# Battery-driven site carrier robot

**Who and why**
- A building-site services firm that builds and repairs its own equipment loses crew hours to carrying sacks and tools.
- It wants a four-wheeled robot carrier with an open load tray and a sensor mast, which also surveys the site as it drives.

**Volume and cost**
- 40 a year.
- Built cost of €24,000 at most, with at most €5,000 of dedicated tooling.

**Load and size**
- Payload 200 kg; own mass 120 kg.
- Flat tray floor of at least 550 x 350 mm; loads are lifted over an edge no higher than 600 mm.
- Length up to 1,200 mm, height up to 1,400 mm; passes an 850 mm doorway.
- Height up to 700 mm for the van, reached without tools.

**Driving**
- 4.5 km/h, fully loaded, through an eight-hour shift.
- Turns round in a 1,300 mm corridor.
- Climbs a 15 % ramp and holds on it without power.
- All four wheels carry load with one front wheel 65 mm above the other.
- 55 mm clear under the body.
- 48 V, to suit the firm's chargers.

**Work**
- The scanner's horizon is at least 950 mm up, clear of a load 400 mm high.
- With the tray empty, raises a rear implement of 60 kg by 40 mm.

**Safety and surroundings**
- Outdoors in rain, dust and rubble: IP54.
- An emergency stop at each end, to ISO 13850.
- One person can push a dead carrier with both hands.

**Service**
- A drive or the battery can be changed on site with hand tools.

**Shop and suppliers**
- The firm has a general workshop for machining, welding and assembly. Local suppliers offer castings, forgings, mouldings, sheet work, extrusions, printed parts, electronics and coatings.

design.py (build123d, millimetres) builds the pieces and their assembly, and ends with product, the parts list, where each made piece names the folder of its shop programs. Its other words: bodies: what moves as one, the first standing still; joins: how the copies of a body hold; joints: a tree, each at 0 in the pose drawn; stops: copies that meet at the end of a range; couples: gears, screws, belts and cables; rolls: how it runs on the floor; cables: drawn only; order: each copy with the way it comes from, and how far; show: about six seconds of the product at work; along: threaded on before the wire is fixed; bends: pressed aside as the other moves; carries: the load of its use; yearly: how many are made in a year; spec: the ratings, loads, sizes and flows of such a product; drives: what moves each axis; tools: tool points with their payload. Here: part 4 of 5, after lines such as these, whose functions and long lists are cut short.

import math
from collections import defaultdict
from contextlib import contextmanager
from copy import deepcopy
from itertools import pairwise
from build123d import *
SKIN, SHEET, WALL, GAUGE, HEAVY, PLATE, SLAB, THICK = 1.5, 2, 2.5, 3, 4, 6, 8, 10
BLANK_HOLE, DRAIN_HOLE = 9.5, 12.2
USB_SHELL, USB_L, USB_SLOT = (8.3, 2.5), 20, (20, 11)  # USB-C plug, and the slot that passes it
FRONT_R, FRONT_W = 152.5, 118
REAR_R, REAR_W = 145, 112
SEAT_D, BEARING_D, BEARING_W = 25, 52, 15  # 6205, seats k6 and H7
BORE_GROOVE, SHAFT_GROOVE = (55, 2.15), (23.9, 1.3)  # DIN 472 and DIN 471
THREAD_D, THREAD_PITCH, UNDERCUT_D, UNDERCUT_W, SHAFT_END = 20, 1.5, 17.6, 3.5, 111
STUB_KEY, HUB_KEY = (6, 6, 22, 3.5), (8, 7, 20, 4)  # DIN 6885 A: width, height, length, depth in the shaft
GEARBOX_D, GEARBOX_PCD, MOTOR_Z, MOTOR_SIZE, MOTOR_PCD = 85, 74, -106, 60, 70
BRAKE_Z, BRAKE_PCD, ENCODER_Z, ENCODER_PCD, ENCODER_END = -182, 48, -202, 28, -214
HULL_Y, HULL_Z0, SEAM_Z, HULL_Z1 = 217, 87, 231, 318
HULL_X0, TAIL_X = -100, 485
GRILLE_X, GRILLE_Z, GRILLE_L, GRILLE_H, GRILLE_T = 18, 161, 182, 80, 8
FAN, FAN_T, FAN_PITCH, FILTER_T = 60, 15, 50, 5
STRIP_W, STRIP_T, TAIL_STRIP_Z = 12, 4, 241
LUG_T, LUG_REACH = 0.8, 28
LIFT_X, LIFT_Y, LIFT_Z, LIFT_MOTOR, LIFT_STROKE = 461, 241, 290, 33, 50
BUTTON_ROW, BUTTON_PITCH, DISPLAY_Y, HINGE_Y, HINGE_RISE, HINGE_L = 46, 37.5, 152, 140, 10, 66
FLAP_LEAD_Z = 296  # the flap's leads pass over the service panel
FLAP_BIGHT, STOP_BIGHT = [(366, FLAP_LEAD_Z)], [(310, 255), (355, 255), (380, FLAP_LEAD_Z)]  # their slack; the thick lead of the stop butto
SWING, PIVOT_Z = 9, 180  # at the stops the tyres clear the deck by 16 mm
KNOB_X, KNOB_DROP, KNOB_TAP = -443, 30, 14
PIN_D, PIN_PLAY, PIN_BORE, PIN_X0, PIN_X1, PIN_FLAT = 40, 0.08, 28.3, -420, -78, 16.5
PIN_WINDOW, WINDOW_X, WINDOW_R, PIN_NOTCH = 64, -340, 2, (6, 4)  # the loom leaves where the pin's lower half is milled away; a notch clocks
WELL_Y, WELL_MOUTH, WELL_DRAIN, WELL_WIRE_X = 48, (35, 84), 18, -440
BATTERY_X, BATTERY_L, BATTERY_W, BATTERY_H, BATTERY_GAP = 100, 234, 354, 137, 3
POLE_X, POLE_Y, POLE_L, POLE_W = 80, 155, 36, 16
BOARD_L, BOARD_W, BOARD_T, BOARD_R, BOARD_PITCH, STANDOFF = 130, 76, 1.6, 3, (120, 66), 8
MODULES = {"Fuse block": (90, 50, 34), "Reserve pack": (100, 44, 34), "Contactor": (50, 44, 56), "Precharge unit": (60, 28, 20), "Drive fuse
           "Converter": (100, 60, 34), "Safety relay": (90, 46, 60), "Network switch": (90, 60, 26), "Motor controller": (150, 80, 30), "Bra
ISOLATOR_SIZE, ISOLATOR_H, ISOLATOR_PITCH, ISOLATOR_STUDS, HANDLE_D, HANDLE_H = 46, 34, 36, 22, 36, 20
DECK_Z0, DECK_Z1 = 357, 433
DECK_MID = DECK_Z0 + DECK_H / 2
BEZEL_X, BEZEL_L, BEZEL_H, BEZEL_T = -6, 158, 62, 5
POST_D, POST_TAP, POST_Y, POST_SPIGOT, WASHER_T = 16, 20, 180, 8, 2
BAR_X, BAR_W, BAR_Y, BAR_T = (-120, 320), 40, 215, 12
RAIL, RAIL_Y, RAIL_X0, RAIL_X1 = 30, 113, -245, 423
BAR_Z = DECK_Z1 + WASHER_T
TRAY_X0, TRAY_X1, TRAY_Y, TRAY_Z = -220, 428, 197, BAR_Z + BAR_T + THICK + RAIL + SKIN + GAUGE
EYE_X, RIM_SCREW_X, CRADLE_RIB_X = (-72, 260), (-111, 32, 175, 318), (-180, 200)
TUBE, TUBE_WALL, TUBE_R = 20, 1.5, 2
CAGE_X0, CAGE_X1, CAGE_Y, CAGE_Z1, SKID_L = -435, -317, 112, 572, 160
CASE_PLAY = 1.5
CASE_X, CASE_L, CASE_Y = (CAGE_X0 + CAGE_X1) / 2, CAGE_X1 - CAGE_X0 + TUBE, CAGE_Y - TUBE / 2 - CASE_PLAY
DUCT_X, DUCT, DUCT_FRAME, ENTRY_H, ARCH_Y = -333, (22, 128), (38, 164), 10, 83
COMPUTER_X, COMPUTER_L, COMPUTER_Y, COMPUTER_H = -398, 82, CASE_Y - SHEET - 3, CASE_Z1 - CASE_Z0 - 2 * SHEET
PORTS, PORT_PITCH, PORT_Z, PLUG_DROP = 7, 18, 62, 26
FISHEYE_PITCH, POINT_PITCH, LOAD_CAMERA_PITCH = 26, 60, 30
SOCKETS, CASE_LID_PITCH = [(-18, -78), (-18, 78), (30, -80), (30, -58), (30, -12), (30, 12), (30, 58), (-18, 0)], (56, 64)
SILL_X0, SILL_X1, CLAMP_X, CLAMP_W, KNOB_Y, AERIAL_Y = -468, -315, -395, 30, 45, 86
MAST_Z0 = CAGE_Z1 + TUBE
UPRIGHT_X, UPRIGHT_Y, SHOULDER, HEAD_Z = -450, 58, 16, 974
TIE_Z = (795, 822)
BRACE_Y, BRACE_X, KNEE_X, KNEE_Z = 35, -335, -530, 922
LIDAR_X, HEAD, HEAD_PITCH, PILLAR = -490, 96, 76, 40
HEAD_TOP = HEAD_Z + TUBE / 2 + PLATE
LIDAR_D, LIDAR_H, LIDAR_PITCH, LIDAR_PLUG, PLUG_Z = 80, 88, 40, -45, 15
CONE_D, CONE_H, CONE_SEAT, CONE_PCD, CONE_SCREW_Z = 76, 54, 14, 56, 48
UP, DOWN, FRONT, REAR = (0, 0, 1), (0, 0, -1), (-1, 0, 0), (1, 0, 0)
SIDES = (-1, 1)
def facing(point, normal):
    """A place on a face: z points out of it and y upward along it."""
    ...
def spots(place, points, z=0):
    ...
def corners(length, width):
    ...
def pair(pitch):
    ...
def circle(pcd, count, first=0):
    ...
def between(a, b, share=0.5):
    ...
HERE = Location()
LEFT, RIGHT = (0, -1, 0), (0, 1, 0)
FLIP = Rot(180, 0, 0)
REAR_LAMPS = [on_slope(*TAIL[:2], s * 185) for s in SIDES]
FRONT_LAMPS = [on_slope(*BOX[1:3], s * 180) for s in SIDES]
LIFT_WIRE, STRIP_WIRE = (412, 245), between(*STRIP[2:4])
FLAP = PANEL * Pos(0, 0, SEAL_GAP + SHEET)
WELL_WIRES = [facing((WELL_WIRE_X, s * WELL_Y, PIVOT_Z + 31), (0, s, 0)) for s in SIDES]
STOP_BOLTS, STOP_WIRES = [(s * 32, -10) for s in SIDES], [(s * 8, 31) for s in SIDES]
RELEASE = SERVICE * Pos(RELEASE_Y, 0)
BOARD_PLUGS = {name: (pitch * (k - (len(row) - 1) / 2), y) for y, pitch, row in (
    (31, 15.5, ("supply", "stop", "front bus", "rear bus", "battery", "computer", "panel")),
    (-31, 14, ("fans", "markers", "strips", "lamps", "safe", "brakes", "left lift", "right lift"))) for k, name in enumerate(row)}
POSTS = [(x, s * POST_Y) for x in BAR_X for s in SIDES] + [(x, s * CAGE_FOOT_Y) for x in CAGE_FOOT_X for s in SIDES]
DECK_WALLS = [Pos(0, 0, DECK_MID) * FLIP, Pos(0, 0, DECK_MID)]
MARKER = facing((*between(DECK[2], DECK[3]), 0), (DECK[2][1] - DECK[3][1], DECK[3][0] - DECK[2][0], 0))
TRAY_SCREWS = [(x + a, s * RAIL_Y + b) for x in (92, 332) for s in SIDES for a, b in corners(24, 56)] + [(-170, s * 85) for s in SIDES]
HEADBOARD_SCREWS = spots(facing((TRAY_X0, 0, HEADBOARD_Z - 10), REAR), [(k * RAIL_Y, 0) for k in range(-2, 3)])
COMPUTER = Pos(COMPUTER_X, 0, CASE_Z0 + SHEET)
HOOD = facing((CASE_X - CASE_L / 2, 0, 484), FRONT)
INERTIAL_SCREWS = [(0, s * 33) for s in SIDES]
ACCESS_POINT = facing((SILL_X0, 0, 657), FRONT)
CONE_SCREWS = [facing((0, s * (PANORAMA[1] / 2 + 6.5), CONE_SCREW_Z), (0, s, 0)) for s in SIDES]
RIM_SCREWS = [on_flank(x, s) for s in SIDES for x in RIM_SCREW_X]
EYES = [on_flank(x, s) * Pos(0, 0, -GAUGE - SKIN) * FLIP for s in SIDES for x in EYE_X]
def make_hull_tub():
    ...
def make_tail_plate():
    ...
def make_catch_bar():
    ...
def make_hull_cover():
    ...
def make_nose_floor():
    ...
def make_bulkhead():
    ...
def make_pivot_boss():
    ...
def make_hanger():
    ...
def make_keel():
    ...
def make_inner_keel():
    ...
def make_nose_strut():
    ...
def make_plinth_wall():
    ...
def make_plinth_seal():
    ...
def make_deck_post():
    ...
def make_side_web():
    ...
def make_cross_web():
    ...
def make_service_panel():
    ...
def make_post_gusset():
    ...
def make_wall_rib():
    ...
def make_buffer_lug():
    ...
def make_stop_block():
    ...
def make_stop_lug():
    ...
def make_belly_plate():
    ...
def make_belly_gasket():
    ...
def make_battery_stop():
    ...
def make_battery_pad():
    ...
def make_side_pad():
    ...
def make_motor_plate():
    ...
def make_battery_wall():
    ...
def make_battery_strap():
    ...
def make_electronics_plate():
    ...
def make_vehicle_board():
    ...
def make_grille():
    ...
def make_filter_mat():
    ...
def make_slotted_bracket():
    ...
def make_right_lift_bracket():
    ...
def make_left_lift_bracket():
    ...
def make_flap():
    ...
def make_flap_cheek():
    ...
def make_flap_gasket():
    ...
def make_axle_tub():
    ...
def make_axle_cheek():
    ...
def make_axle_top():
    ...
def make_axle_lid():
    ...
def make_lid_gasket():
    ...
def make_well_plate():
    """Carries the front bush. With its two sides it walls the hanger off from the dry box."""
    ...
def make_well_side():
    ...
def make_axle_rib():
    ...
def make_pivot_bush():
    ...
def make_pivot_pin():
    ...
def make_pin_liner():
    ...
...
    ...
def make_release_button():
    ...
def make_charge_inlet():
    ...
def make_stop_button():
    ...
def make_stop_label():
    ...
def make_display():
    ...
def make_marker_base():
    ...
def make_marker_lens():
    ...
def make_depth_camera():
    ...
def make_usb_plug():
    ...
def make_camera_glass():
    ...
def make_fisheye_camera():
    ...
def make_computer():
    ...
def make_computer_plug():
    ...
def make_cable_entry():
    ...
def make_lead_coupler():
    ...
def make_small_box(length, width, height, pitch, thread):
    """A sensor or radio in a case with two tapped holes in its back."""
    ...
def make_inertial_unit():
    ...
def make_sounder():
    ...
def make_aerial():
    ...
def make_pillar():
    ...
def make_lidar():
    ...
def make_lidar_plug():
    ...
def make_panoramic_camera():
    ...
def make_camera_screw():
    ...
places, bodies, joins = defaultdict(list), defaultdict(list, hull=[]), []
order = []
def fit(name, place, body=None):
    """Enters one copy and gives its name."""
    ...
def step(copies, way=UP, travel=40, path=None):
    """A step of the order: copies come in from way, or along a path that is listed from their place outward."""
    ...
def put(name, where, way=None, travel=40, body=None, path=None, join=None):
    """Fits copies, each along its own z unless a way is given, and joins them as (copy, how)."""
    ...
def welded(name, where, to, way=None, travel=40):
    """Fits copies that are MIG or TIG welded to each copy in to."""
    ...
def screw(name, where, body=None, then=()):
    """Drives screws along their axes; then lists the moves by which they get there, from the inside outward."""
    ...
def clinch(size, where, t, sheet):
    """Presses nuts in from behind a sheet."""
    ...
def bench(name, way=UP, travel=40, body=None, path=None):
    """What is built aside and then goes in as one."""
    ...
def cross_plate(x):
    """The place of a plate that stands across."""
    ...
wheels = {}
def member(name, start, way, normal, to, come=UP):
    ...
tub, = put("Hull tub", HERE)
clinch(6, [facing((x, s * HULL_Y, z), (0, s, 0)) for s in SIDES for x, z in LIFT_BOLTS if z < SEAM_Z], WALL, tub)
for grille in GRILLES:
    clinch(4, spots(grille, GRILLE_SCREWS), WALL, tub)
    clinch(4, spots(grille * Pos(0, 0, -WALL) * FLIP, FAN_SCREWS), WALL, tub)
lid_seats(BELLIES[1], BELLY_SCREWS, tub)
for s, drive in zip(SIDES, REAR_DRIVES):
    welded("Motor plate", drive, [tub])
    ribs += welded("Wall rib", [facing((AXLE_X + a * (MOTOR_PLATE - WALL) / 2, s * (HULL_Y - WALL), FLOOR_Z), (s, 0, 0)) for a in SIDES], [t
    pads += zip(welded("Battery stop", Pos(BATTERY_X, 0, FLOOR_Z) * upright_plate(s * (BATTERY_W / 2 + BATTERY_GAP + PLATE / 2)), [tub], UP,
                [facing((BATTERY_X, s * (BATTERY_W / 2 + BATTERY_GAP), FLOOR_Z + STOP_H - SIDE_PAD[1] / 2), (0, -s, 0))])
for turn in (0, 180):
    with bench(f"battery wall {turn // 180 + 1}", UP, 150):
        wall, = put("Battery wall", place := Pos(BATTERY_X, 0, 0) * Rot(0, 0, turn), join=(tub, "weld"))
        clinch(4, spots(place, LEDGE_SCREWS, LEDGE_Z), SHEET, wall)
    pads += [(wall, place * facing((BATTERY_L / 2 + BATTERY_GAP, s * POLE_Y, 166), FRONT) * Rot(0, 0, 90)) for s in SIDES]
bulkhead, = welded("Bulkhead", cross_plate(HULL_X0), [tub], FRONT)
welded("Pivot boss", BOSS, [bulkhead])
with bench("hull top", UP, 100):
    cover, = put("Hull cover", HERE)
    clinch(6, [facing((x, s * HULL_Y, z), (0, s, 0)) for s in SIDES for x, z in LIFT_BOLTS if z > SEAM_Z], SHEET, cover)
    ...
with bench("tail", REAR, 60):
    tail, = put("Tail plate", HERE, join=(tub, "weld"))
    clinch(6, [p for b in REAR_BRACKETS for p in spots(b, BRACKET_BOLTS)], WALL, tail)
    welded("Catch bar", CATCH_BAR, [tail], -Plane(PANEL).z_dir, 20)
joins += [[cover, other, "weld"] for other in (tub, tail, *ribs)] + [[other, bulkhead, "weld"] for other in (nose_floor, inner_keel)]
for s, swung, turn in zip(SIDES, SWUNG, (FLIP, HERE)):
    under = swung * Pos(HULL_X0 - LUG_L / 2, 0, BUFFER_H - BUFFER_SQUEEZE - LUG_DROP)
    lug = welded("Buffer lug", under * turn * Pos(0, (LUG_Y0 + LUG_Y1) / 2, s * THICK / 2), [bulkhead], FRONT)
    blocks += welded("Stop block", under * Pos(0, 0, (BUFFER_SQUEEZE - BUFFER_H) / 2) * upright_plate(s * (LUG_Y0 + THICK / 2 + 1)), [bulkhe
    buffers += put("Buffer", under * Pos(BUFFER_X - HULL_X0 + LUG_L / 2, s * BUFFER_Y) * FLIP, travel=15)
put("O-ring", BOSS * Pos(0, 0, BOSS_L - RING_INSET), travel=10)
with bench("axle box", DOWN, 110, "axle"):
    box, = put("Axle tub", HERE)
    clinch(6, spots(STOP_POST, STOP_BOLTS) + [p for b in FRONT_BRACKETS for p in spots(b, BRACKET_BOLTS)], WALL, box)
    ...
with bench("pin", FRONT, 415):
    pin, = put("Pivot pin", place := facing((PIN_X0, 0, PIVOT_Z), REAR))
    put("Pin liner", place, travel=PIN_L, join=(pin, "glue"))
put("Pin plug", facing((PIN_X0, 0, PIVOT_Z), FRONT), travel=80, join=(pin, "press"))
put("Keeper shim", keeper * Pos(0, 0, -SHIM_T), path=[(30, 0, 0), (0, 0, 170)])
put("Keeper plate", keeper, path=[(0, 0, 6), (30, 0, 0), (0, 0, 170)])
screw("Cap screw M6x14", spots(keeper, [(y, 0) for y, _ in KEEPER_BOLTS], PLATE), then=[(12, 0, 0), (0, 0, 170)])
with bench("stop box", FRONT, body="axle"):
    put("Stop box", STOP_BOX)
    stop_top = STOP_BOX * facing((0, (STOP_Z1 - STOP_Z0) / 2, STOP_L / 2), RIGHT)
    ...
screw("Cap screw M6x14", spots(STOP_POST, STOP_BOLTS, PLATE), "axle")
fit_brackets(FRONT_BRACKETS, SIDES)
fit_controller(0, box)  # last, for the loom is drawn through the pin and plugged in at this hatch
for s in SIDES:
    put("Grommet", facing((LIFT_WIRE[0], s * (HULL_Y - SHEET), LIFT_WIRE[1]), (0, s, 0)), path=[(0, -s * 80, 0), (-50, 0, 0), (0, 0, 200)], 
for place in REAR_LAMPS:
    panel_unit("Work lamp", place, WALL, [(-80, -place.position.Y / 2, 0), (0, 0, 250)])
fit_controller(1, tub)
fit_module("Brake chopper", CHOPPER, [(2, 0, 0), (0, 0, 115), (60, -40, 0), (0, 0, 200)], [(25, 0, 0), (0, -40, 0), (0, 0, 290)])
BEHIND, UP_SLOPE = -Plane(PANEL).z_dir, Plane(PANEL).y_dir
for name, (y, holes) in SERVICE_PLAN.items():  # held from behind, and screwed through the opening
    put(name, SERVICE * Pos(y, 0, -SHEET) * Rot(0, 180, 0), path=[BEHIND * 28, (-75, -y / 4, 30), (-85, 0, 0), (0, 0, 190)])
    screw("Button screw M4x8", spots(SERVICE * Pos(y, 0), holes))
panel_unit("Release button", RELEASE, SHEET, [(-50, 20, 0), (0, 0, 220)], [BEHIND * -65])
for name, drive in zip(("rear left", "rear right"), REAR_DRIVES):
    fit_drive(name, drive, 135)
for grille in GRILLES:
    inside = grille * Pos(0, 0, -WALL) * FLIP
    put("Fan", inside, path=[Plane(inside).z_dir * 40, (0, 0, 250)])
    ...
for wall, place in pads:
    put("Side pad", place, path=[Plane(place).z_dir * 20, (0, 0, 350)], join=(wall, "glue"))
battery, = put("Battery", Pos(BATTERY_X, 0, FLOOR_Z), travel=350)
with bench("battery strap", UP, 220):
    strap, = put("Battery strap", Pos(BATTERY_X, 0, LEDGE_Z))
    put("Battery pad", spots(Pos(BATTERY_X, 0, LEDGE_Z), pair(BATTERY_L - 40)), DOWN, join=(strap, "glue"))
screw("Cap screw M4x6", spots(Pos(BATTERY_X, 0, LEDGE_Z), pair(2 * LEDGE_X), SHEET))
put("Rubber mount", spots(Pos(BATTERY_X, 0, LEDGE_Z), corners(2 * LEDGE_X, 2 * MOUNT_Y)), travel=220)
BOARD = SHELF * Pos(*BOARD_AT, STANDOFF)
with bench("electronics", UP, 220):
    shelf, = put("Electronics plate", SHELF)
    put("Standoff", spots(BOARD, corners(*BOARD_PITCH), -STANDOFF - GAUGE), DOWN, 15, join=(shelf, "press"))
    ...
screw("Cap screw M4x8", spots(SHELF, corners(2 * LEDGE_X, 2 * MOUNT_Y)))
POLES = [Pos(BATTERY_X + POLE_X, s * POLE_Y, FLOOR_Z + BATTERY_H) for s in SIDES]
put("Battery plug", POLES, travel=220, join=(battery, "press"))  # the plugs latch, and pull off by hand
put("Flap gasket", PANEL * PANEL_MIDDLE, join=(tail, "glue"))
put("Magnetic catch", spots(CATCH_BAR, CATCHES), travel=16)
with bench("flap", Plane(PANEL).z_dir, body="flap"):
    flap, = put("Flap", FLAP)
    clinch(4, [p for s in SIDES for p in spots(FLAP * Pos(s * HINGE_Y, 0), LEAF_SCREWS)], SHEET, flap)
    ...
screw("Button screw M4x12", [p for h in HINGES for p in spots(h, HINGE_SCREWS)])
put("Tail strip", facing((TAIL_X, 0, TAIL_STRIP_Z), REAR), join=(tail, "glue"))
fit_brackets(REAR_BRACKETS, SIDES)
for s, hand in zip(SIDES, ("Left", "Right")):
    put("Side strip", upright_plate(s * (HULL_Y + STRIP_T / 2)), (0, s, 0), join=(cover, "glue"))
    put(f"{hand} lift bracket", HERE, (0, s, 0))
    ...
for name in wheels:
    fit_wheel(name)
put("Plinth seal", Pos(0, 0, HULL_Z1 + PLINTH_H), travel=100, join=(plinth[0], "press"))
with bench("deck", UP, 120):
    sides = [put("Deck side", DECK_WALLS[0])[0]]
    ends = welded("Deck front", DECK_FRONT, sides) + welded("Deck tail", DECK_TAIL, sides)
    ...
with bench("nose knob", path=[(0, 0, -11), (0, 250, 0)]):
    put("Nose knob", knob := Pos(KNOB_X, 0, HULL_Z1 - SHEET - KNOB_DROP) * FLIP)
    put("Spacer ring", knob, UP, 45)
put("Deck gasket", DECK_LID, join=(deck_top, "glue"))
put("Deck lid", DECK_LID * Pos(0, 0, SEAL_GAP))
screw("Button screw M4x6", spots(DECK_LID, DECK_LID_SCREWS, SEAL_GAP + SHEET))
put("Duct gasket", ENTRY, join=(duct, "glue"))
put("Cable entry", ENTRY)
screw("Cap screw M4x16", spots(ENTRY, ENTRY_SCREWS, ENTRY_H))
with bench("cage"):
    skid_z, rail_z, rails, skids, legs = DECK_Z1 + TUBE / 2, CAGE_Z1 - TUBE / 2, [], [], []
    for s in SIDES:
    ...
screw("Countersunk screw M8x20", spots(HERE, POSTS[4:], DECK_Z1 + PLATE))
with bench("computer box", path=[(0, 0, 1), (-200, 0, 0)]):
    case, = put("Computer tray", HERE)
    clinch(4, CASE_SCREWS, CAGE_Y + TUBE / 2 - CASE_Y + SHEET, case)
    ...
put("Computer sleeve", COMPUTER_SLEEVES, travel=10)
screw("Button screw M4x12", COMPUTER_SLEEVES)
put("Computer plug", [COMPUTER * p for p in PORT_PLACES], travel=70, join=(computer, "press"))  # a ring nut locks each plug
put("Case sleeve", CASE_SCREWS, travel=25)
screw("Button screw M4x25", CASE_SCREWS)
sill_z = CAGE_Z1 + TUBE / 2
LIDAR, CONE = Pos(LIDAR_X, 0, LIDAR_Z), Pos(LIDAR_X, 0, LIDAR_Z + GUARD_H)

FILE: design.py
with bench("mast"):
    sills = put("Mast sill", Pos(SILL_X0, -CAGE_Y, sill_z))
    crosses = [member("Cross tube", (x, -CROSS_L / 2, sill_z), RIGHT, UP, sills) for x in (UPRIGHT_X, BRACE_X)]
    bar, = welded("Clamp bar", Pos(CLAMP_X, 0, CAGE_Z1), sills)
    sills.append(member("Mast sill", (SILL_X0, CAGE_Y, sill_z), REAR, UP, [*crosses, bar], RIGHT))
    shoulders = []
    for s in SIDES:
        upright = member("Upright", (UPRIGHT_X, s * UPRIGHT_Y, MAST_Z0), UP, (s, 0, 0), crosses[:1])
        shoulders.append(member("Shoulder", (UPRIGHT_X, s * UPRIGHT_Y, HEAD_Z - SHOULDER), (0, -s, 1), (s, 0, 0), [upright]))
    yoke = member("Yoke", (UPRIGHT_X, YOKE_L / 2, HEAD_Z), LEFT, REAR, shoulders)
    necks, head_rails = [], []
    for s, sill in zip(SIDES, sills):
        y = s * BRACE_Y
        brace = member("Brace", (BRACE_X, y, MAST_Z0), (KNEE_X - BRACE_X, 0, KNEE_Z - MAST_Z0), RIGHT, crosses[1:], (0, 0, 1))
        necks.append(member("Neck", (KNEE_X, y, KNEE_Z), UP, RIGHT, [brace]))
        head_rails.append(member("Head rail", (KNEE_X, y, HEAD_Z), REAR, RIGHT, [necks[-1], yoke]))
        welded("Mast lug", facing((SILL_X1, s * (CAGE_Y + 6), CAGE_Z1 + 0.5), REAR), [sill])
    member("Knee tube", (KNEE_X, TUBE / 2 - BRACE_Y, KNEE_Z + 18), RIGHT, UP, necks, FRONT)
    head = Pos(LIDAR_X, 0, HEAD_TOP)
    welded("Head plate", head, [*head_rails, yoke])
    welded("Mast shield", facing((SILL_X0, 0, 0), FRONT), sills)
    put("Access point", ACCESS_POINT * FLIP, path=[(35, 0, 0), (0, 180, 0)])
    screw("Button screw M4x8", spots(ACCESS_POINT, pair(POINT_PITCH), SHEET))
    put("Rear camera", facing((UPRIGHT_X + TUBE / 2, 0, HEAD_Z), REAR))
    through_yoke = spots(facing((UPRIGHT_X - TUBE / 2, 0, HEAD_Z), FRONT), pair(LOAD_CAMERA_PITCH))
    put("Crush sleeve", through_yoke, travel=25)
    screw("Button screw M4x25", through_yoke)
    put("Sounder", head * Pos(0, 0, -PLATE) * FLIP, path=[(0, 0, -28), (120, 0, 0)])
    put("Lidar plinth", head)
    put("Inertial unit", head * Pos(0, 0, SHEET), travel=50)
    screw("Button screw M3x10", spots(head, INERTIAL_SCREWS, SHEET + 3))
    put("Pillar", spots(head, corners(HEAD_PITCH, HEAD_PITCH), SHEET), travel=50)
    with bench("lidar"):
        put("Lidar plate", LIDAR)
        lidar = fit("Lidar", LIDAR)
        step([lidar, fit("Lidar window", LIDAR)])
        screw("Cap screw M3x12", [p * FLIP for p in spots(LIDAR, corners(LIDAR_PITCH, LIDAR_PITCH), -SLAB)])
    with bench("guard", UP, 100):
        put("Camera cone", CONE)
        put("Panoramic camera", CONE * Pos(0, 0, CONE_SEAT), travel=50)
        put("Camera screw", CONE * Pos(0, 0, CONE_SEAT - 5) * FLIP, travel=25)
        screw("Tapping screw 2.9x6.5", [CONE * p for p in CONE_SCREWS])
        put("Lidar guard", LIDAR, DOWN)
        screw("Tapping screw 2.9x13", [p * FLIP for p in spots(CONE, circle(CONE_PCD, 4, 45), -4)])
    screw("Cap screw M4x20", spots(LIDAR, corners(HEAD_PITCH, HEAD_PITCH), 4))
    LIDAR_SOCKET = LIDAR * Rot(0, 0, LIDAR_PLUG) * facing((LIDAR_D / 2, 0, PLUG_Z), REAR)
    put("Lidar plug", LIDAR_SOCKET, travel=30, join=(lidar, "press"))  # a bayonet ring locks the plug
for z in TIE_Z:
    order.append({"put": [tie := fit("Cable tie", Pos(UPRIGHT_X, -UPRIGHT_Y, z))], "in_place": "tied"})
    joins.append([tie, "Upright-1", "tie"])
MAST_LOOP = Vector(-360, -105, 818), Vector(-340, -112, 700)
put("Lead coupler", facing(between(*MAST_LOOP), MAST_LOOP[1] - MAST_LOOP[0]), LEFT)
for s in SIDES:
    put("Star knob", Pos(CLAMP_X, s * KNOB_Y, CAGE_Z1 + THICK), path=[(0, 0, 30.5), (0, s * 120, 0)])
    put("Aerial", Pos(CLAMP_X, s * AERIAL_Y, CAGE_Z1 + THICK), travel=25)

# The cradle and the tray
put("Bar washer", spots(HERE, POSTS[:4], DECK_Z1))
with bench("cradle"):
    pan, = put("Cradle pan", HERE)
    clinch(4, spots(HERE, TRAY_SCREWS, TRAY_Z) + RIM_SCREWS, GAUGE + SKIN, pan)
    rails = []
    for s in SIDES:
        y = s * RAIL_Y
        rails.append(member("Cradle rail", (RAIL_X0, y, PAN_UNDER - RAIL / 2), REAR, UP, [pan], DOWN))
        welded("Cradle foot", [Pos(x, y, BAR_Z + BAR_T) for x in BAR_X], rails[-1:], DOWN)
        welded("Cradle rib", [Pos(x, 0, 0) * facing((0, 0, 0), (s, 0, 0)) for x in CRADLE_RIB_X], [pan, rails[-1]], DOWN)
    welded("Cradle end", cross_plate(RAIL_X1), [pan, *rails], DOWN)
    welded("Eye pad", EYES, [pan])
    posts = [member("Headboard post", (RAIL_X0 + TUBE / 2, s * RAIL_Y, PAN_UNDER), UP, REAR, [rail]) for s, rail in zip(SIDES, rails)]
    with bench("headboard rail", REAR):
        backing, = put("Headboard rail", HERE)
        clinch(4, HEADBOARD_SCREWS, GAUGE + SHEET, backing)
    joins += [[backing, post, "weld"] for post in posts]
    welded("Headboard fascia", HERE, [backing], FRONT)
    for s, rail in zip(SIDES, rails):
        put("Tube plug 30", facing((RAIL_X0, s * RAIL_Y, PAN_UNDER - RAIL / 2), FRONT), travel=12, join=(rail, "press"))
    put("Cross bar", [Pos(x, 0, BAR_Z) for x in BAR_X], DOWN)
    screw("Countersunk screw M8x20", [Pos(x, s * RAIL_Y, BAR_Z) * FLIP for x in BAR_X for s in SIDES])
    put("Lashing eye", [p * Pos(0, 0, THICK) for p in EYES], travel=12)
put("Hexagon screw M8x30", spots(HERE, POSTS[:4], BAR_Z + BAR_T), travel=60)  # a spanner reaches them under the tray, which then lifts off with its cradle
with bench("tray", UP, 120):
    tray, = put("Tray", HERE)
    for s in SIDES:
        welded("Tray corner", Pos(TRAY_X1, s * TRAY_Y, TRAY_Z) * Rot(0, 0, 45 * s - 45), [tray], (1, s, 0))
    welded("Headboard", cross_plate(TRAY_X0), [tray], FRONT)
screw("Countersunk screw M4x8", spots(HERE, TRAY_SCREWS, TRAY_Z))
screw("Button screw M4x8", RIM_SCREWS + HEADBOARD_SCREWS)


# ---- Cables


def cable(d, *points, body="hull", finish="black rubber", sweep=8, share=0.3):
    """A cable through corner points, with bend radii from a little over three to sweep diameters. A body's name before a point holds from there on."""
    marks = []
    for point in points:
        if isinstance(point, str):
            body = point
        else:
            marks.append((body, Vector(point)))
    ways = [(b[1] - a[1]).normalized() for a, b in pairwise(marks)]
    through = [(*marks[0], ways[0])]
    for before, (body, point), after, (a, b) in zip(marks, marks[1:], marks[2:], pairwise(ways)):
        tangent = math.tan(math.radians(a.get_angle(b)) / 2)
        back = max(3.3 * d * tangent, min(sweep * d * tangent, share * (point - before[1]).length, share * (after[1] - point).length))
        through += [(body, point - a * back, a), (body, point + b * back, b)] if back > 0.2 else [(body, point, a)]
    through.append((*marks[-1], ways[-1]))
    return {"d": d, "finish": finish, "through": [[name, [round(v, 2) for v in p], [round(v, 3) for v in w]] for name, p, w in through]}


def at(place, x=0, y=0, z=0):
    return (place * Pos(x, y, z)).position


def terminal(name, along=0, k=0):
    """A point on the row of terminals of a unit on the electronics plate, or of a motor controller."""
    _, width, height = MODULES[name]
    return at(places[name][k], along, -width / 4, height + 6)


def plug(name, shift=0):
    x, y = BOARD_PLUGS[name]
    return at(BOARD, x + shift, y, BOARD_T)


def over(point, z):
    return (point.X, point.Y, z)


def arch(d, a, b, z, **style):
    return cable(d, a, over(a, z), over(b, z), b, **style)


def down_to(point, z):
    return [over(point, z), point]


def from_panel(start, z, out=28):
    """From a terminal behind the service panel straight out, and then along the slope to that height."""
    corner = start + BEHIND * out
    return [start, corner, corner + UP_SLOPE * ((z - corner.Z) / UP_SLOPE.Z)]


def through_pin(z, x, y, rise, out):
    """Over the edge of the electronics plate, down, and forward through the pin's liner to its window; the loom is 20 across in a bore of 24."""
    return [(x, y, z), (x, y, PIVOT_Z + rise), (PIN_X1 - 80, y, PIVOT_Z + rise), "axle", (WINDOW_X + out, y, PIVOT_Z + rise)]


def to_stop_box(s):
    """From the pin's window round the well, and through it."""
    x, z = WINDOW_X - 19, WELL_WIRES[0].position.Z
    return [(x, s * 3, 146), (x, s * 70, 146), (-400, s * 70, z), (WELL_WIRE_X, s * 70, z), (WELL_WIRE_X, s * STOP_WIRES[1][0], z)]


def to_flap(y, z, edge=9, depth=20, bight=FLAP_BIGHT):
    """Down in a free bight, which pays out as the flap opens, over the service panel, and along the flap into the side of one of its units."""
    return [(bight[0][0], y, z), *[(x, y, low) for x, low in bight], (404, y, FLAP_LEAD_Z), "flap", at(FLAP, y, -18, -22), at(FLAP, y, edge - BUTTON_ROW, -depth)]


def to_computer(k, z):
    end = at(places["Computer plug"][k], 0, -PLUG_DROP, DUCT_X - COMPUTER_X - COMPUTER_L / 2)
    return [(DUCT_X + 60, end.Y, z), over(end, z), end]


def socket(k):
    return at(COMPUTER, *SOCKETS[k], COMPUTER_H + 19)


def usb(k):
    return at(places["USB plug"][k], z=USB_L)


def brake(name, across=0, up=0):
    """A point on the rim of a brake."""
    return at(wheels[name]["wall"], z=(BRAKE_Z + ENCODER_Z) / 2) + (28 * across, 0, 28 * up)


# 48 V: 60 Ah pack -> two plugs, 16 mm2 -> behind the flap the isolator, in plus, and the fuse block: breakers of 100 A (drives), 15 A (converter), 10 A with a blocking diode (charge inlet), 1 A (both displays).
# Drives: plus through two contactors in series, minus straight, to the drive fuses; from there 50 A and two 10 mm2 cores to each dual controller, and 25 A to the brake chopper.
# Each controller: two motors (17 A rated, 35 A peak; phases and Hall sensors) and two encoders; it draws 50 A at most. CAN and enable come from the vehicle board.
# The precharge unit fills the controllers through 22 ohms across the second contactor, and passes that coil's current on after 0.5 s. The chopper holds the link under 57 V.
# 24 V, 12 A from the converter: safety relay, vehicle board, network switch, computer, reserve pack. The computer feeds lidar, cameras, inertial unit, sounder and access point.
# The right selector on the flap switches the carrier on, at the remote input of the converter.
# Both stop buttons, two channels in series -> safety relay -> both contactor coils, and the board's safe 24 V, which alone feeds both lifts and all four brake coils.
# The button right of the rear stop button resets the relay, through the mirror contacts of both contactors.
# Vehicle board, 24 V: fans (left in, right out), markers, light strips, work lamps, both lifts (3.6 A bridges), brake coils (1 A); it reads the relay, the pack's CAN, three buttons and the left selector, each on its own input.
# Both leads of the brake coils pass the release selector. Turned, it stays put and changes both over from the board to the two poles of the reserve pack (1 A for 45 minutes),
# so that a dead carrier can be pushed; its third contact opens the stop circuit meanwhile. Each of its five leads has two cores.
# Still missing here: the spring-return switch in the push handle, which this feed must also pass. Without it a freed carrier runs off on a slope when let go.
# 2880 Wh, nine tenths used, give 324 W for eight hours: 143 W standing, and 174 W to roll the full load at 5 km/h. The panoramic camera runs on its own cell and radio.
RED, BLACK_LEAD = "red rubber", "black rubber"
front, rear = (terminal("Motor controller", 0, k) for k in (0, 1))
release = [at(RELEASE, y, z, -26) for y, z in circle(12, 5, 90)]
studs = [at(places["Isolator"][0], 0, s * ISOLATOR_STUDS / 2, ISOLATOR_H + 6) for s in SIDES]
cables = [
    cable(8, *from_panel(studs[1], 280), *down_to(at(POLES[1], z=24), 280), finish=RED),
    cable(8, studs[0], studs[0] + BEHIND * 28, (b := terminal("Fuse block", -37)) + BEHIND * 28, b, finish=RED),
    cable(8, *from_panel(b := terminal("Fuse block", 37), 278), (272, b.Y, 278), (272, -POLE_Y, 278), *down_to(at(POLES[0], z=24), 278)),
    cable(8, *from_panel(terminal("Fuse block", -14), 338), *down_to(terminal("Contactor", 15, 0), 338), finish=RED),
    cable(8, *from_panel(terminal("Fuse block", -26), 360), (60, 126, 360), *down_to(terminal("Drive fuses", 12), 360)),
    arch(8, terminal("Contactor", 4, 0), terminal("Contactor", 15, 1), 336, finish=RED),
    arch(8, terminal("Contactor", 4, 1), terminal("Drive fuses", 21), 336, finish=RED),
    *[cable(7, (a := terminal("Drive fuses", along)), over(a, z), (x, y, z), (x, y, 205), *down_to(rear + (0, y / 4, 0), 205), finish=finish)
      for along, z, x, y, finish in ((4, 372, 296, 29, RED), (-4, 381, 296, 100, BLACK_LEAD))],
    *[cable(7, (a := terminal("Drive fuses", along)), over(a, z), *through_pin(z, -52, y, -5, 2), front + (0, y, 0), finish=finish, sweep=3)
      for along, z, y, finish in ((-12, 352, -4, RED), (-20, 342, 4, BLACK_LEAD))],
    cable(6, (a := terminal("Drive fuses", -24) + (0, 5, 0)), over(a, 310), (-56, 130, 310), (-56, 130, 200), (-40, 130, 175), (-40, 130, (b := terminal("Brake chopper", 12)).Z), b, finish=RED, sweep=3),
    cable(5, (a := plug("front bus")), over(a, 295), *through_pin(295, -59, -7, 1, -10), (WINDOW_X - 10, -7, 140), *down_to(front + (0, -24, 0), 126), sweep=3),
    cable(4, (a := plug("lamps", -3)), over(a, 302), (-59, -40, 302), *through_pin(302, -59, 7, 1, -10), (WINDOW_X - 10, 7, 145), (WINDOW_X - 10, 90, 145), at(FRONT_LAMPS[1], z=-50), at(FRONT_LAMPS[1], z=-26), sweep=3),
    cable(4, at(FRONT_LAMPS[1], 5, 0, -26), at(FRONT_LAMPS[1], 5, 0, -44), *[(-372, s * 110, 125) for s in (1, -1)], at(FRONT_LAMPS[0], z=-44), at(FRONT_LAMPS[0], z=-26), body="axle"),
    cable(4, *from_panel(release[4], 306), (290, -134, 306), (230, -110, 366), *through_pin(366, -59, 0, 1, -10), (WINDOW_X - 10, 0, 132), (WINDOW_X - 10, (b := brake("front right", -1)).Y, 132), b + (-16, 0, 0), b, sweep=3),
    cable(4, release[3], release[3] + BEHIND * 28, (360, -146, 205), *down_to(brake("rear left", up=1), 205)),
    *[arch(4, *(brake(f"{end} {hand}", up=-1) for hand in ("left", "right")), z, body=wheels[f"{end} left"]["on"]) for end, z in (("front", 110), ("rear", 102))],
    cable(5, (a := terminal("Safety relay", -38)), over(a, 375), *through_pin(375, -65, 3, 6.5, -19), *to_stop_box(1), (b := at(stop_top, z=-25) + (0, 8, 0)) + (20, 0, -31), b + (0, 0, -31), b, sweep=3),
    cable(5, *from_panel(terminal("Fuse block", 9), 324), (240, -25, 324), (-65, -25, 324), *through_pin(324, -65, -3, 6.5, -19), *to_stop_box(-1),
          (-486, -8, PIVOT_Z + 31), at(inlet, z=-26) + (6, 0, -4), finish=RED, sweep=3),
    cable(5, (a := plug("rear bus")), over(a, 312), (290, -47, 312), (290, -47, 228), *down_to(rear + (0, -47, 0), 228)),
    cable(4, (a := at(places["Battery"][0], -POLE_X, -POLE_Y, BATTERY_H + 8)), over(a, 298), *down_to(plug("battery"), 298)),
    cable(6, *from_panel(terminal("Fuse block", -2), 332), (240, 45, 332), *down_to(terminal("Converter", -10), 332), finish=RED),
    arch(4, terminal("Converter", -35), plug("supply"), 305, finish=RED),
    arch(4, terminal("Converter", 35), terminal("Safety relay", -29), 325, finish=RED),
    arch(4, terminal("Converter", 22), terminal("Network switch", -30), 318, finish=RED),
    arch(3, terminal("Safety relay", -20), plug("stop"), 338),
    arch(4, terminal("Safety relay", -11), plug("safe"), 344, finish=RED),
    *[arch(3, terminal("Safety relay", 16 - 18 * k), terminal("Contactor", -16, k), 322) for k in (0, 1)],
    arch(3, terminal("Safety relay", 7), terminal("Precharge unit", 18), 320),
    arch(4, terminal("Precharge unit", -18), terminal("Contactor", -6, 1), 319, finish=RED),
    cable(4, *from_panel(release[1], 296), (250, -142, 296), *down_to(plug("brakes"), 296)),
    cable(3, (a := terminal("Reserve pack", 40)), a + BEHIND * 14, release[2] + BEHIND * 10, release[2], finish=RED),
    cable(3, *from_panel(release[0], 290, 18), (330, -110, 290), (285, -80, 318), *down_to(terminal("Safety relay", 41), 318)),
    cable(3, *from_panel(terminal("Reserve pack", 0), 350), *down_to(terminal("Converter", 42), 350), finish=RED),
    cable(5, (a := terminal("Safety relay", 34)), over(a, 333), *to_flap(0, 333, bight=STOP_BIGHT), sweep=5, share=1),
    cable(3, (a := terminal("Safety relay", 25)), over(a, 340), *to_flap(BUTTON_PITCH, 340)),
    cable(3, (a := terminal("Converter", -22)), over(a, 354), (250, 20, 354), *to_flap(3 * BUTTON_PITCH, 354)),
    *[cable(3, (a := plug("panel", 3.2 * n - 5)), over(a, z), (256, y, z), *to_flap(k * BUTTON_PITCH, z))
      for n, (k, y, z) in enumerate(((-3, -112, 320), (-2, -75, 324), (-1, -37, 328), (2, -20, 344)))],
    cable(3, *from_panel(terminal("Fuse block", 19), 322, 12), *to_flap(DISPLAY_Y - 12, 322, 7, 9), finish=RED),
    cable(3, *[at(FLAP, s * (DISPLAY_Y - 20), v - BUTTON_ROW, -9) for s, v in ((1, 7), (1, 20), (-1, 20), (-1, 7))], body="flap", finish=RED),
    cable(3, (a := plug("strips", 1)), over(a, 290), (256, -130, 290), (256, -60, 240), (330, 0, 200), (440, 0, 200), (468, 0, TAIL_STRIP_Z), (TAIL_X, 0, TAIL_STRIP_Z)),
    cable(6, (a := terminal("Converter", 6)), over(a, 384), *to_computer(4, 384), finish=RED),
    cable(5, (a := terminal("Network switch", 10)), over(a, 378), *to_computer(1, 378), finish="blue rubber"),
    cable(4, (a := plug("computer")), over(a, 372), *to_computer(2, 372)),
    cable(4, usb(3), *to_computer(3, DECK_MID)[1:]),
    cable(4, usb(0), (390, 0, DECK_MID), (350, 100, 380), (-150, 100, 380), *to_computer(5, 380)),
    cable(3, at(HOOD, 0, 17, 2.5), at(HOOD, 0, 57, 2.5), socket(7) + (-4, 0, -4)),
    cable(7, at(LIDAR_SOCKET, z=52), at(LIDAR_SOCKET, z=120), (-342, -116, 992), (-408, -90, 905), (-434, -58, 845), (-434, -58, 760), (-385, -58, 670), over(socket(3), 600), socket(3), sweep=20, share=0.48),
    cable(4, at(head, 43, -22, 20), (-430, -22, HEAD_TOP + 20), (-435, -50, 930), (-436, -74, 770), (-412, -84, 770), (-412, -92, 830), *MAST_LOOP, (-358, -102, 618), over(socket(2), 585), socket(2), sweep=30, share=0.48),
    cable(3, at(head, 29, 0, -PLATE - 31), (-434, 0, HEAD_TOP - PLATE - 31), (-434, 12, 820), over(socket(5), 680), socket(5)),
    cable(3, (UPRIGHT_X + TUBE / 2 + 12, 0, HEAD_Z), (-415, 0, HEAD_Z), (-428, -12, 830), over(socket(4), 690), socket(4)),
    cable(4, at(ACCESS_POINT, 0, -30, -14), (-420, 0, 627), (-420, 58, 640), over(socket(6), 640), socket(6)),
]
for name, wheel in wheels.items():
    wall, s, (row, toward) = wheel["wall"], math.copysign(1, wheel["wall"].position.Y), ((front, -1) if "front" in name else (rear, 1))
    for d, z, across, up, y in ((7, BRAKE_Z + 24, 9, MOTOR_SIZE / 2 + 4, 66), (4, ENCODER_Z - 6, 19, 0, 36)):
        start, end = at(wall, 0, up, z) + (toward * across, 0, 0), Vector(row.X, s * y, row.Z)
        cables.append(cable(d, start, over(end, start.Z), end, body=wheel["on"]))
for k, s in enumerate(SIDES):
    x, z = STRIP_WIRE
    marker, motor = DECK_WALLS[k] * MARKER, Vector(LIFT_X, s * (LIFT_Y + LIFT_MOTOR), LIFT_Z)
    cables += [
        cable(3, (a := plug("fans", 3 * s)), over(a, 286), (-5, s * 207, 286), (GRILLE_X, s * 207, 230), (GRILLE_X, s * 207, GRILLE_Z + FAN / 2)),
        cable(3, (a := plug("strips", 4 * s)), over(a, 292), (60, s * 150, 292), (x, s * 185, z), (x, s * HULL_Y, z)),
        cable(3, (a := plug("markers", 3 * s)), over(a, 368), (-150, s * 115, 368), at(marker, z=-45), marker.position),
        cable(3, (a := plug("lamps", 2 + 2 * s)), over(a, 312), (260, s * 142, 312), (330, s * 180, 230), at(REAR_LAMPS[k], z=-55), at(REAR_LAMPS[k], z=-26)),
        cable(4, (a := plug(("left lift", "right lift")[k])), over(a, 314), (240, s * 150, 314), (320, s * 175, LIFT_WIRE[1]), (LIFT_WIRE[0], s * 180, LIFT_WIRE[1]), (LIFT_WIRE[0], s * 255, LIFT_WIRE[1]),
              motor + (-22, s * 28, -90), motor + (46, s * 14, -90), motor + (50, 0, -28), motor + (26, 0, -28)),
        cable(4, usb(1 + k), (BEZEL_X, s * 150, DECK_MID), (-90, s * 70, 376), *to_computer(6 * k, 376)),
        cable(3, socket(k), over(socket(k), MAST_Z0 - 2), (CLAMP_X - 5, s * AERIAL_Y, MAST_Z0 - 2)),
        cable(1.2, (a := at(places["Earth lug"][k], 0, -LUG_REACH, 3)), a + (-14, 0, -45), a + (-24, 0, -98), body="axle", finish="steel"),  # bare earthing wires that trail from the brackets
        cable(1.2, (a := at(places["Earth lug"][k + 2], 0, -LUG_REACH, 3)), a + (4, 0, -50), a + (2, 0, -128), finish="steel"),
    ]


def copies(name, piece):
    return [place * piece for place in places[name]]


if __name__ == "__main__":
    assembly = Compound(children=[
        *copies("Hull tub", make_hull_tub()),  # Hull tub
        *copies("Clinch nut M6", make_clinch_nut(6, 11, 4)),  # Clinch nut M6
        *copies("Clinch nut M4", make_clinch_nut(4, 7.9, 2)),  # Clinch nut M4
        *copies("Motor plate", make_motor_plate()),  # Motor plate
        *copies("Wall rib", make_wall_rib()),  # Wall rib
        *copies("Battery stop", make_battery_stop()),  # Battery stop
        *copies("Battery wall", make_battery_wall()),  # Battery wall
        *copies("Bulkhead", make_bulkhead()),  # Bulkhead
        *copies("Pivot boss", make_pivot_boss()),  # Pivot boss
        *copies("Tail plate", make_tail_plate()),  # Tail plate
        *copies("Catch bar", make_catch_bar()),  # Catch bar
        *copies("Hull cover", make_hull_cover()),  # Hull cover
        *copies("Post gusset", make_post_gusset()),  # Post gusset
        *copies("Nose floor", make_nose_floor()),  # Nose floor
        *copies("Inner keel", make_inner_keel()),  # Inner keel
        *copies("Keel", make_keel()),  # Keel
        *copies("Hanger", make_hanger()),  # Hanger
        *copies("Nose strut", make_nose_strut()),  # Nose strut
        *copies("Deck post", make_deck_post()),  # Deck post
        *copies("Side web", make_side_web()),  # Side web
        *copies("Cross web", make_cross_web()),  # Cross web
        *copies("Service panel", make_service_panel()),  # Service panel
        *copies("Plinth wall", make_plinth_wall()),  # Plinth wall
        *copies("Buffer lug", make_buffer_lug()),  # Buffer lug
        *copies("Stop block", make_stop_block()),  # Stop block
        *copies("Buffer", make_buffer()),  # Buffer
        *copies("O-ring", make_o_ring()),  # O-ring
        *copies("Axle tub", make_axle_tub()),  # Axle tub
        *copies("Stop lug", make_stop_lug()),  # Stop lug
        *copies("Axle cheek", make_axle_cheek()),  # Axle cheek
        *copies("Well plate", make_well_plate()),  # Well plate
        *copies("Well side", make_well_side()),  # Well side
        *copies("Axle rib", make_axle_rib()),  # Axle rib
        *copies("Axle top", make_axle_top()),  # Axle top
        *copies("Cable bush", make_cable_bush()),  # Cable bush
        *copies("Blanking plug", make_snap_plug(BLANK_HOLE, WALL, 5, 12, 1.2)),  # Blanking plug
        *copies("Button screw M3x6", make_button_screw(3, 6)),  # Button screw M3x6
        *copies("Pivot bush", make_pivot_bush()),  # Pivot bush
        *copies("Grease nipple", make_grease_nipple()),  # Grease nipple
        *copies("Cap screw M6x14", make_cap_screw(6, 14)),  # Cap screw M6x14
        *copies("Cap screw M6x16", make_cap_screw(6, 16)),  # Cap screw M6x16
        *copies("Front lamp", make_panel_unit(60, 10)),  # Front lamp
        *copies("Work lamp", make_panel_unit(40, 6)),  # Work lamp
        *copies("Panel nut", make_ring(22, 27, 0, 4)),  # Panel nut
        *copies("Belly gasket", make_belly_gasket()),  # Belly gasket
        *copies("Belly plate", make_belly_plate()),  # Belly plate
        *copies("Drain plug", make_snap_plug(DRAIN_HOLE, GAUGE, 5, 16, 3)),  # Drain plug
        *copies("Motor controller", make_module("Motor controller")),  # Motor controller
        *copies("Cap screw M4x8", make_cap_screw(4, 8)),  # Cap screw M4x8
        *copies("Button screw M4x6", make_button_screw(4, 6)),  # Button screw M4x6
        *copies("Bearing housing", make_bearing_housing()),  # Bearing housing
        *copies("Bearing outer ring", make_ring(34.2, BEARING_D, 0, BEARING_W)),  # Bearing outer ring
        *copies("Bearing inner ring", make_ring(SEAT_D, 33.6, 0, BEARING_W)),  # Bearing inner ring
        *copies("Bearing spacer", make_bearing_spacer()),  # Bearing spacer

        *copies("Bore circlip", make_circlip(47, BORE_GROOVE[0], 2)),  # Bore circlip
        *copies("Shaft seal", make_shaft_seal()),  # Shaft seal
        *copies("Stub shaft", make_stub_shaft()),  # Stub shaft
        *copies("Key 6x6x22", make_key(STUB_KEY)),  # Key 6x6x22
        *copies("Key 8x7x20", make_key(HUB_KEY)),  # Key 8x7x20
        *copies("Shaft circlip", make_circlip(SHAFT_GROOVE[0], 30, 1.2)),  # Shaft circlip
        *copies("Coupling", make_coupling()),  # Coupling
        *copies("Clamp screw M6x20", make_cap_screw(6, 20)),  # Clamp screw M6x20
        *copies("Gearbox case", make_gearbox_case()),  # Gearbox case
        *copies("Gearbox output", make_gearbox_output()),  # Gearbox output
        *copies("Gearbox input", make_gearbox_input()),  # Gearbox input
        *copies("Cap screw M6x55", make_cap_screw(6, 55)),  # Cap screw M6x55
        *copies("Motor stator", make_motor_stator()),  # Motor stator
        *copies("Motor rotor", make_motor_rotor()),  # Motor rotor
        *copies("Cap screw M5x16", make_cap_screw(5, 16)),  # Cap screw M5x16
        *copies("Brake", make_brake_body()),  # Brake
        *copies("Brake disc", make_keyed_disc(38, BRAKE_Z - 8, BRAKE_Z - 3)),  # Brake disc
        *copies("Cap screw M3x25", make_cap_screw(3, 25)),  # Cap screw M3x25
        *copies("Encoder", make_encoder_body()),  # Encoder
        *copies("Encoder disc", make_keyed_disc(21, ENCODER_Z - 7, ENCODER_Z - 3)),  # Encoder disc
        *copies("Cap screw M3x16", make_cap_screw(3, 16)),  # Cap screw M3x16
        *copies("Cap screw M8x20", make_cap_screw(8, 20)),  # Cap screw M8x20
        *copies("Wheel hub", make_wheel_hub()),  # Wheel hub
        *copies("Washer M20", make_ring(21, 37, 0, 3)),  # Washer M20
        *copies("Hub nut", make_nut(THREAD_D, 30, 10)),  # Hub nut
        *copies("Lid gasket", make_lid_gasket()),  # Lid gasket
        *copies("Spacer ring", make_ring(6.2, 8, -KNOB_DROP, 0)),  # Spacer ring
        *copies("Axle lid", make_axle_lid()),  # Axle lid
        *copies("Star knob", make_star_knob(20)),  # Star knob
        *copies("Nose knob", make_star_knob(KNOB_DROP + 10)),  # Nose knob
        *copies("Pivot pin", make_pivot_pin()),  # Pivot pin
        *copies("Pin liner", make_pin_liner()),  # Pin liner
        *copies("Pin plug", make_pin_plug()),  # Pin plug
        *copies("Keeper shim", make_keeper_shim()),  # Keeper shim
        *copies("Keeper plate", make_keeper_plate()),  # Keeper plate
        *copies("Cap screw M6x12", make_cap_screw(6, 12)),  # Cap screw M6x12
        *copies("Stop box", make_stop_box()),  # Stop box
        *copies("Stop lid", make_stop_lid()),  # Stop lid
        *copies("Stop label", make_stop_label()),  # Stop label
        *copies("Stop button", make_stop_button()),  # Stop button
        *copies("Charge inlet", make_charge_inlet()),  # Charge inlet
        *copies("Stop post", make_stop_post()),  # Stop post
        *copies("Tapping screw 3.9x16", make_tapping_screw(3.9, 16)),  # Tapping screw 3.9x16
        *copies("Slotted bracket", make_slotted_bracket()),  # Slotted bracket
        *copies("Earth lug", make_earth_lug()),  # Earth lug
        *copies("Grommet", make_grommet()),  # Grommet
        *copies("Brake chopper", make_module("Brake chopper")),  # Brake chopper
        *copies("Reserve pack", make_service_unit("Reserve pack")),  # Reserve pack
        *copies("Release button", make_release_button()),  # Release button
        *copies("Isolator", make_isolator()),  # Isolator
        *copies("Fan", make_fan()),  # Fan
        *copies("Cap screw M4x20", make_cap_screw(4, 20)),  # Cap screw M4x20
        *copies("Grille", make_grille()),  # Grille
        *copies("Filter mat", make_filter_mat()),  # Filter mat
        *copies("Button screw M4x12", make_button_screw(4, 12)),  # Button screw M4x12
        *copies("Battery", make_battery()),  # Battery
        *copies("Battery strap", make_battery_strap()),  # Battery strap
        *copies("Battery pad", make_battery_pad()),  # Battery pad
        *copies("Side pad", make_side_pad()),  # Side pad
        *copies("Cap screw M4x6", make_cap_screw(4, 6)),  # Cap screw M4x6
        *copies("Rubber mount", make_rubber_mount()),  # Rubber mount
        *copies("Electronics plate", make_electronics_plate()),  # Electronics plate
        *copies("Standoff", make_ring(3, 4.2, 0, STANDOFF + GAUGE)),  # Standoff
        *copies("Vehicle board", make_vehicle_board()),  # Vehicle board
        *copies("Cap screw M3x8", make_cap_screw(3, 8)),  # Cap screw M3x8
        *copies("Fuse block", make_fuse_block()),  # Fuse block
        *copies("Contactor", make_module("Contactor")),  # Contactor
        *copies("Precharge unit", make_module("Precharge unit")),  # Precharge unit
        *copies("Drive fuses", make_module("Drive fuses")),  # Drive fuses
        *copies("Converter", make_module("Converter")),  # Converter
        *copies("Safety relay", make_module("Safety relay")),  # Safety relay
        *copies("Network switch", make_module("Network switch")),  # Network switch
        *copies("Battery plug", make_battery_plug()),  # Battery plug
        *copies("Flap gasket", make_flap_gasket()),  # Flap gasket
        *copies("Magnetic catch", make_pot_magnet()),  # Magnetic catch
        *copies("Flap", make_flap()),  # Flap
        *copies("Flap cheek", make_flap_cheek()),  # Flap cheek
        *copies("Blue button", make_selector()),  # Blue button
        *copies("Grey button", make_panel_unit(29, 8)),  # Grey button
        *copies("Display", make_display()),  # Display
        *copies("Hinge leaf", make_hinge_leaf()),  # Hinge leaf
        *copies("Hinge base", make_hinge_base()),  # Hinge base
        *copies("Hinge screw", make_hinge_screw()),  # Hinge screw
        *copies("Button screw M4x8", make_button_screw(4, 8)),  # Button screw M4x8
        *copies("Tail strip", make_tail_strip()),  # Tail strip
        *copies("Side strip", make_side_strip()),  # Side strip
        *copies("Left lift bracket", make_left_lift_bracket()),  # Left lift bracket
        *copies("Cap screw M6x10", make_cap_screw(6, 10)),  # Cap screw M6x10
        *copies("Lift", make_lift_case()),  # Lift
        *copies("Lift rod", make_lift_rod()),  # Lift rod
        *copies("Button screw M4x10", make_button_screw(4, 10)),  # Button screw M4x10
        *copies("Right lift bracket", make_right_lift_bracket()),  # Right lift bracket
        *copies("Front tyre", make_tyre(FRONT_R, FRONT_W)),  # Front tyre
        *copies("Front rim", make_rim()),  # Front rim
        *copies("Hub cap", make_hub_cap()),  # Hub cap
        *copies("Cap screw M8x16", make_cap_screw(8, 16)),  # Cap screw M8x16
        *copies("Rear tyre", make_tyre(REAR_R, REAR_W)),  # Rear tyre
        *copies("Rear rim", make_rim()),  # Rear rim
        *copies("Plinth seal", make_plinth_seal()),  # Plinth seal
        *copies("Deck side", make_deck_side()),  # Deck side
        *copies("Deck front", make_deck_front()),  # Deck front
        *copies("Deck tail", make_deck_tail()),  # Deck tail
        *copies("Camera strap", make_camera_strap()),  # Camera strap
        *copies("Deck floor", make_deck_floor()),  # Deck floor
        *copies("Deck lug", make_deck_lug()),  # Deck lug
        *copies("Deck top", make_deck_top()),  # Deck top
        *copies("Duct frame", make_duct_frame()),  # Duct frame
        *copies("Tail window", make_tail_window()),  # Tail window
        *copies("Depth camera", make_depth_camera()),  # Depth camera
        *copies("Camera glass", make_camera_glass()),  # Camera glass
        *copies("USB plug", make_usb_plug()),  # USB plug
        *copies("Cap screw M3x6", make_cap_screw(3, 6)),  # Cap screw M3x6
        *copies("Camera bezel", make_camera_bezel()),  # Camera bezel
        *copies("Bezel gasket", make_bezel_gasket()),  # Bezel gasket
        *copies("Camera gasket", make_camera_gasket()),  # Camera gasket
        *copies("Cap screw M3x10", make_cap_screw(3, 10)),  # Cap screw M3x10
        *copies("Marker base", make_marker_base()),  # Marker base
        *copies("Marker lens", make_marker_lens()),  # Marker lens
        *copies("Deck gasket", make_deck_gasket()),  # Deck gasket
        *copies("Deck lid", make_deck_lid()),  # Deck lid
        *copies("Duct gasket", make_duct_gasket()),  # Duct gasket
        *copies("Cable entry", make_cable_entry()),  # Cable entry
        *copies("Cap screw M4x16", make_cap_screw(4, 16)),  # Cap screw M4x16
        *copies("Cage skid", make_cage_skid()),  # Cage skid
        *copies("Cage foot", make_cage_foot()),  # Cage foot
        *copies("Cage leg", make_cage_leg()),  # Cage leg
        *copies("Cage rail", make_cage_rail()),  # Cage rail
        *copies("Cage gusset", make_cage_gusset()),  # Cage gusset
        *copies("Cross tube", make_cross_tube()),  # Cross tube
        *copies("Cage bar", make_cage_bar()),  # Cage bar
        *copies("Mast ledge", make_mast_ledge()),  # Mast ledge
        *copies("Tube plug 20", make_tube_plug(TUBE)),  # Tube plug 20
        *copies("Countersunk screw M8x20", make_countersunk_screw(8, 20)),  # Countersunk screw M8x20
        *copies("Computer tray", make_computer_tray()),  # Computer tray
        *copies("Computer", make_computer()),  # Computer
        *copies("Computer cover", make_computer_cover()),  # Computer cover
        *copies("Clinch nut M3", make_clinch_nut(3, 6.3, 1.5)),  # Clinch nut M3
        *copies("Fisheye camera", make_fisheye_camera()),  # Fisheye camera
        *copies("Cap screw M3x12", make_cap_screw(3, 12)),  # Cap screw M3x12
        *copies("Camera hood", make_camera_hood()),  # Camera hood
        *copies("Cap screw M4x10", make_cap_screw(4, 10)),  # Cap screw M4x10
        *copies("Crush sleeve", make_ring(4.3, 6, -TUBE, 0)),  # Crush sleeve
        *copies("Case sleeve", make_ring(4.3, 6, -TUBE - CASE_PLAY, 0)),  # Case sleeve
        *copies("Computer sleeve", make_ring(4.3, 6, COMPUTER_Y - CASE_Y, 0)),  # Computer sleeve
        *copies("Computer plug", make_computer_plug()),  # Computer plug
        *copies("Button screw M4x25", make_button_screw(4, 25)),  # Button screw M4x25
        *copies("Mast sill", make_mast_sill()),  # Mast sill
        *copies("Clamp bar", make_clamp_bar()),  # Clamp bar
        *copies("Upright", make_upright()),  # Upright
        *copies("Shoulder", make_shoulder()),  # Shoulder
        *copies("Yoke", make_yoke()),  # Yoke
        *copies("Brace", make_brace()),  # Brace
        *copies("Neck", make_neck()),  # Neck
        *copies("Head rail", make_head_rail()),  # Head rail
        *copies("Mast lug", make_mast_lug()),  # Mast lug
        *copies("Knee tube", make_knee_tube()),  # Knee tube
        *copies("Head plate", make_head_plate()),  # Head plate
        *copies("Mast shield", make_mast_shield()),  # Mast shield
        *copies("Access point", make_small_box(86, 82, 14, POINT_PITCH, 4)),  # Access point
        *copies("Rear camera", make_small_box(48, 20, 12, LOAD_CAMERA_PITCH, 4)),  # Rear camera
        *copies("Sounder", make_sounder()),  # Sounder
        *copies("Lidar plinth", make_lidar_plinth()),  # Lidar plinth
        *copies("Inertial unit", make_inertial_unit()),  # Inertial unit
        *copies("Button screw M3x10", make_button_screw(3, 10)),  # Button screw M3x10
        *copies("Pillar", make_pillar()),  # Pillar
        *copies("Lidar plate", make_lidar_plate()),  # Lidar plate
        *copies("Lidar", make_lidar()),  # Lidar
        *copies("Lidar window", make_ring(LIDAR_D - 16, LIDAR_D - 6, 36, 68)),  # Lidar window
        *copies("Camera cone", make_camera_cone()),  # Camera cone
        *copies("Panoramic camera", make_panoramic_camera()),  # Panoramic camera
        *copies("Camera screw", make_camera_screw()),  # Camera screw
        *copies("Lidar guard", make_lidar_guard()),  # Lidar guard
        *copies("Tapping screw 2.9x13", make_tapping_screw(2.9, 13)),  # Tapping screw 2.9x13
        *copies("Tapping screw 2.9x6.5", make_tapping_screw(2.9, 6.5)),  # Tapping screw 2.9x6.5
        *copies("Lidar plug", make_lidar_plug()),  # Lidar plug
        *copies("Cable tie", make_cable_tie()),  # Cable tie
        *copies("Lead coupler", make_lead_coupler()),  # Lead coupler
        *copies("Aerial", make_aerial()),  # Aerial
        *copies("Bar washer", make_ring(8.4, 24, 0, WASHER_T)),  # Bar washer
        *copies("Cradle pan", make_cradle_pan()),  # Cradle pan
        *copies("Cradle rail", make_cradle_rail()),  # Cradle rail
        *copies("Cradle foot", make_cradle_foot()),  # Cradle foot
        *copies("Cradle rib", make_cradle_rib()),  # Cradle rib
        *copies("Cradle end", make_cradle_end()),  # Cradle end
        *copies("Eye pad", make_eye_pad()),  # Eye pad
        *copies("Headboard post", make_headboard_post()),  # Headboard post
        *copies("Headboard rail", make_headboard_rail()),  # Headboard rail
        *copies("Headboard fascia", make_headboard_fascia()),  # Headboard fascia
        *copies("Tube plug 30", make_tube_plug(RAIL)),  # Tube plug 30
        *copies("Cross bar", make_cross_bar()),  # Cross bar
        *copies("Lashing eye", make_lashing_eye()),  # Lashing eye
        *copies("Hexagon screw M8x30", make_hexagon_screw(8, 30)),  # Hexagon screw M8x30
        *copies("Tray", make_tray()),  # Tray
        *copies("Tray corner", make_tray_corner()),  # Tray corner
        *copies("Headboard", make_headboard()),  # Headboard
        *copies("Countersunk screw M4x8", make_countersunk_screw(4, 8)),  # Countersunk screw M4x8
    ])

BLACK, GRAPHITE = "#1d2026 paint", "#1b1c1f plastic"
STEEL, STAINLESS = "mild steel S235", "stainless steel 304"
MADE = [
    (STEEL, BLACK, "Hull tub, Tail plate, Hull cover, Nose floor, Bulkhead, Hanger, Keel, Inner keel, Nose strut, Plinth wall, Deck post, Post gusset, Motor plate, "
                   "Side web, Cross web, Service panel, Catch bar, Stop block, Well plate, Well side, Flap cheek, Mast ledge, Headboard fascia, "
                   "Wall rib, Battery wall, Battery stop, Buffer lug, Flap, Left lift bracket, Right lift bracket, Axle tub, Axle cheek, Axle top, Axle rib, Stop lug, Stop post, "
                   "Cradle pan, Cradle rail, Cradle rib, Cradle end, Cradle foot, Eye pad, Headboard post, Headboard rail, Cage skid, Cage leg, Cage rail, Cross tube, "
                   "Cage foot, Cage bar, Cage gusset, Mast sill, Clamp bar, Upright, Shoulder, Yoke, Brace, Neck, Head rail, Knee tube, Mast lug, Mast shield, Head plate"),
    (STEEL, "zinc steel", "Battery strap, Keeper plate"),
    (STAINLESS, "stainless steel", "Slotted bracket, Lidar plinth, Pivot pin, Keeper shim"),
    (STAINLESS, BLACK, "Pivot boss"),
    ("aluminium 6061-T6", BLACK, "Deck lug"),
    ("aluminium 5052-H32", BLACK, "Deck side, Deck front, Deck tail, Deck top, Deck floor, Deck lid, Duct frame, Camera strap, Axle lid, Belly plate, Computer tray, Computer cover"),
    ("aluminium 5052-H32", "#c3ccd6 paint", "Tray, Tray corner, Headboard"),
    ("aluminium 5052-H32", "aluminium", "Electronics plate, Lidar plate"),
    ("aluminium 6061-T6", "#17181b paint", "Bearing housing, Hub cap"),
    ("aluminium 6061-T6", "aluminium", "Cross bar"),
    ("alloy steel 42CrMo4", "blackened steel", "Stub shaft, Coupling"),
    ("steel C45", "blackened steel", "Bearing spacer"),
    ("steel C45", "zinc steel", "Wheel hub"),
    ("phosphor bronze", "bronze", "Pivot bush"),
    ("PA12", GRAPHITE, "Grille, Camera bezel, Stop box, Stop lid, Lidar guard, Camera hood, Pin liner"),
    ("PA12", "#8d98a6 plastic", "Camera cone"),
    ("acrylic", "#55585c plastic", "Tail window"),
    ("foam", "black foam", "Flap gasket, Lid gasket, Deck gasket, Belly gasket, Duct gasket, Bezel gasket, Camera gasket, Side pad, Battery pad, Filter mat"),
    ("FR4", "green", "Vehicle board"),
]
STANDARDS = {"Cap": "ISO4762", "Button": "ISO7380", "Countersunk": "ISO10642", "Hexagon": "ISO4017", "Tapping": "TAPPING"}
PITCH = {3: 0.5, 4: 0.7, 5: 0.8, 6: 1, 6.35: 1.27, 8: 1.25, THREAD_D: THREAD_PITCH, 22: 1}


def thread(d, z0, z1, points=((0, 0),), male=False):
    return [{"male": male, "d": d, "pitch": PITCH[d], "from": [x, y, z0], "to": [x, y, z1]} for x, y in points]


def bought(name, finish, material, grams, threads=(), **more):
    return {"bought": name, "finish": finish, "material": material, "grams": grams, **({"threads": threads} if threads else {}), **more}


GEARBOX = "planetary gearbox 85 mm, two stages, 50:1, 110 Nm rated, 220 Nm peak"
MOTOR = "brushless servo motor 48 V 700 W 4600 rpm, 1.45 Nm rated, 3.2 Nm peak, Hall sensors, 60 mm flange"
BRAKE, ENCODER = "spring-applied brake 24 V 6 W 1.3 Nm, with a varistor", "incremental encoder 5 V, 1024 lines"
FRONT_WHEEL, REAR_WHEEL = (f"pneumatic wheel {2 * r:.0f} x {w} with tractor tread on a five-inch steel rim" for r, w in ((FRONT_R, FRONT_W), (REAR_R, REAR_W)))
LIFT, HINGE = "linear actuator 24 V 25 W, 500 N, 50 mm stroke, with limit switches", "torque hinge 0.7 Nm with end stop"
MARKER_LAMP, DEPTH_CAMERA, SCANNER = "amber LED strobe 24 V 3 W", "stereo depth camera, USB 5 V 2 W", "spinning lidar, 32 lines, 24 V 16 W"
PANEL_THREAD = thread(22, 0, -12, male=True)
ALUMINIUM = "aluminium"
pieces = {name: {"folder": name.lower().replace(" ", "_"), "material": material, "finish": finish} for material, finish, names in MADE for name in names.split(", ")}
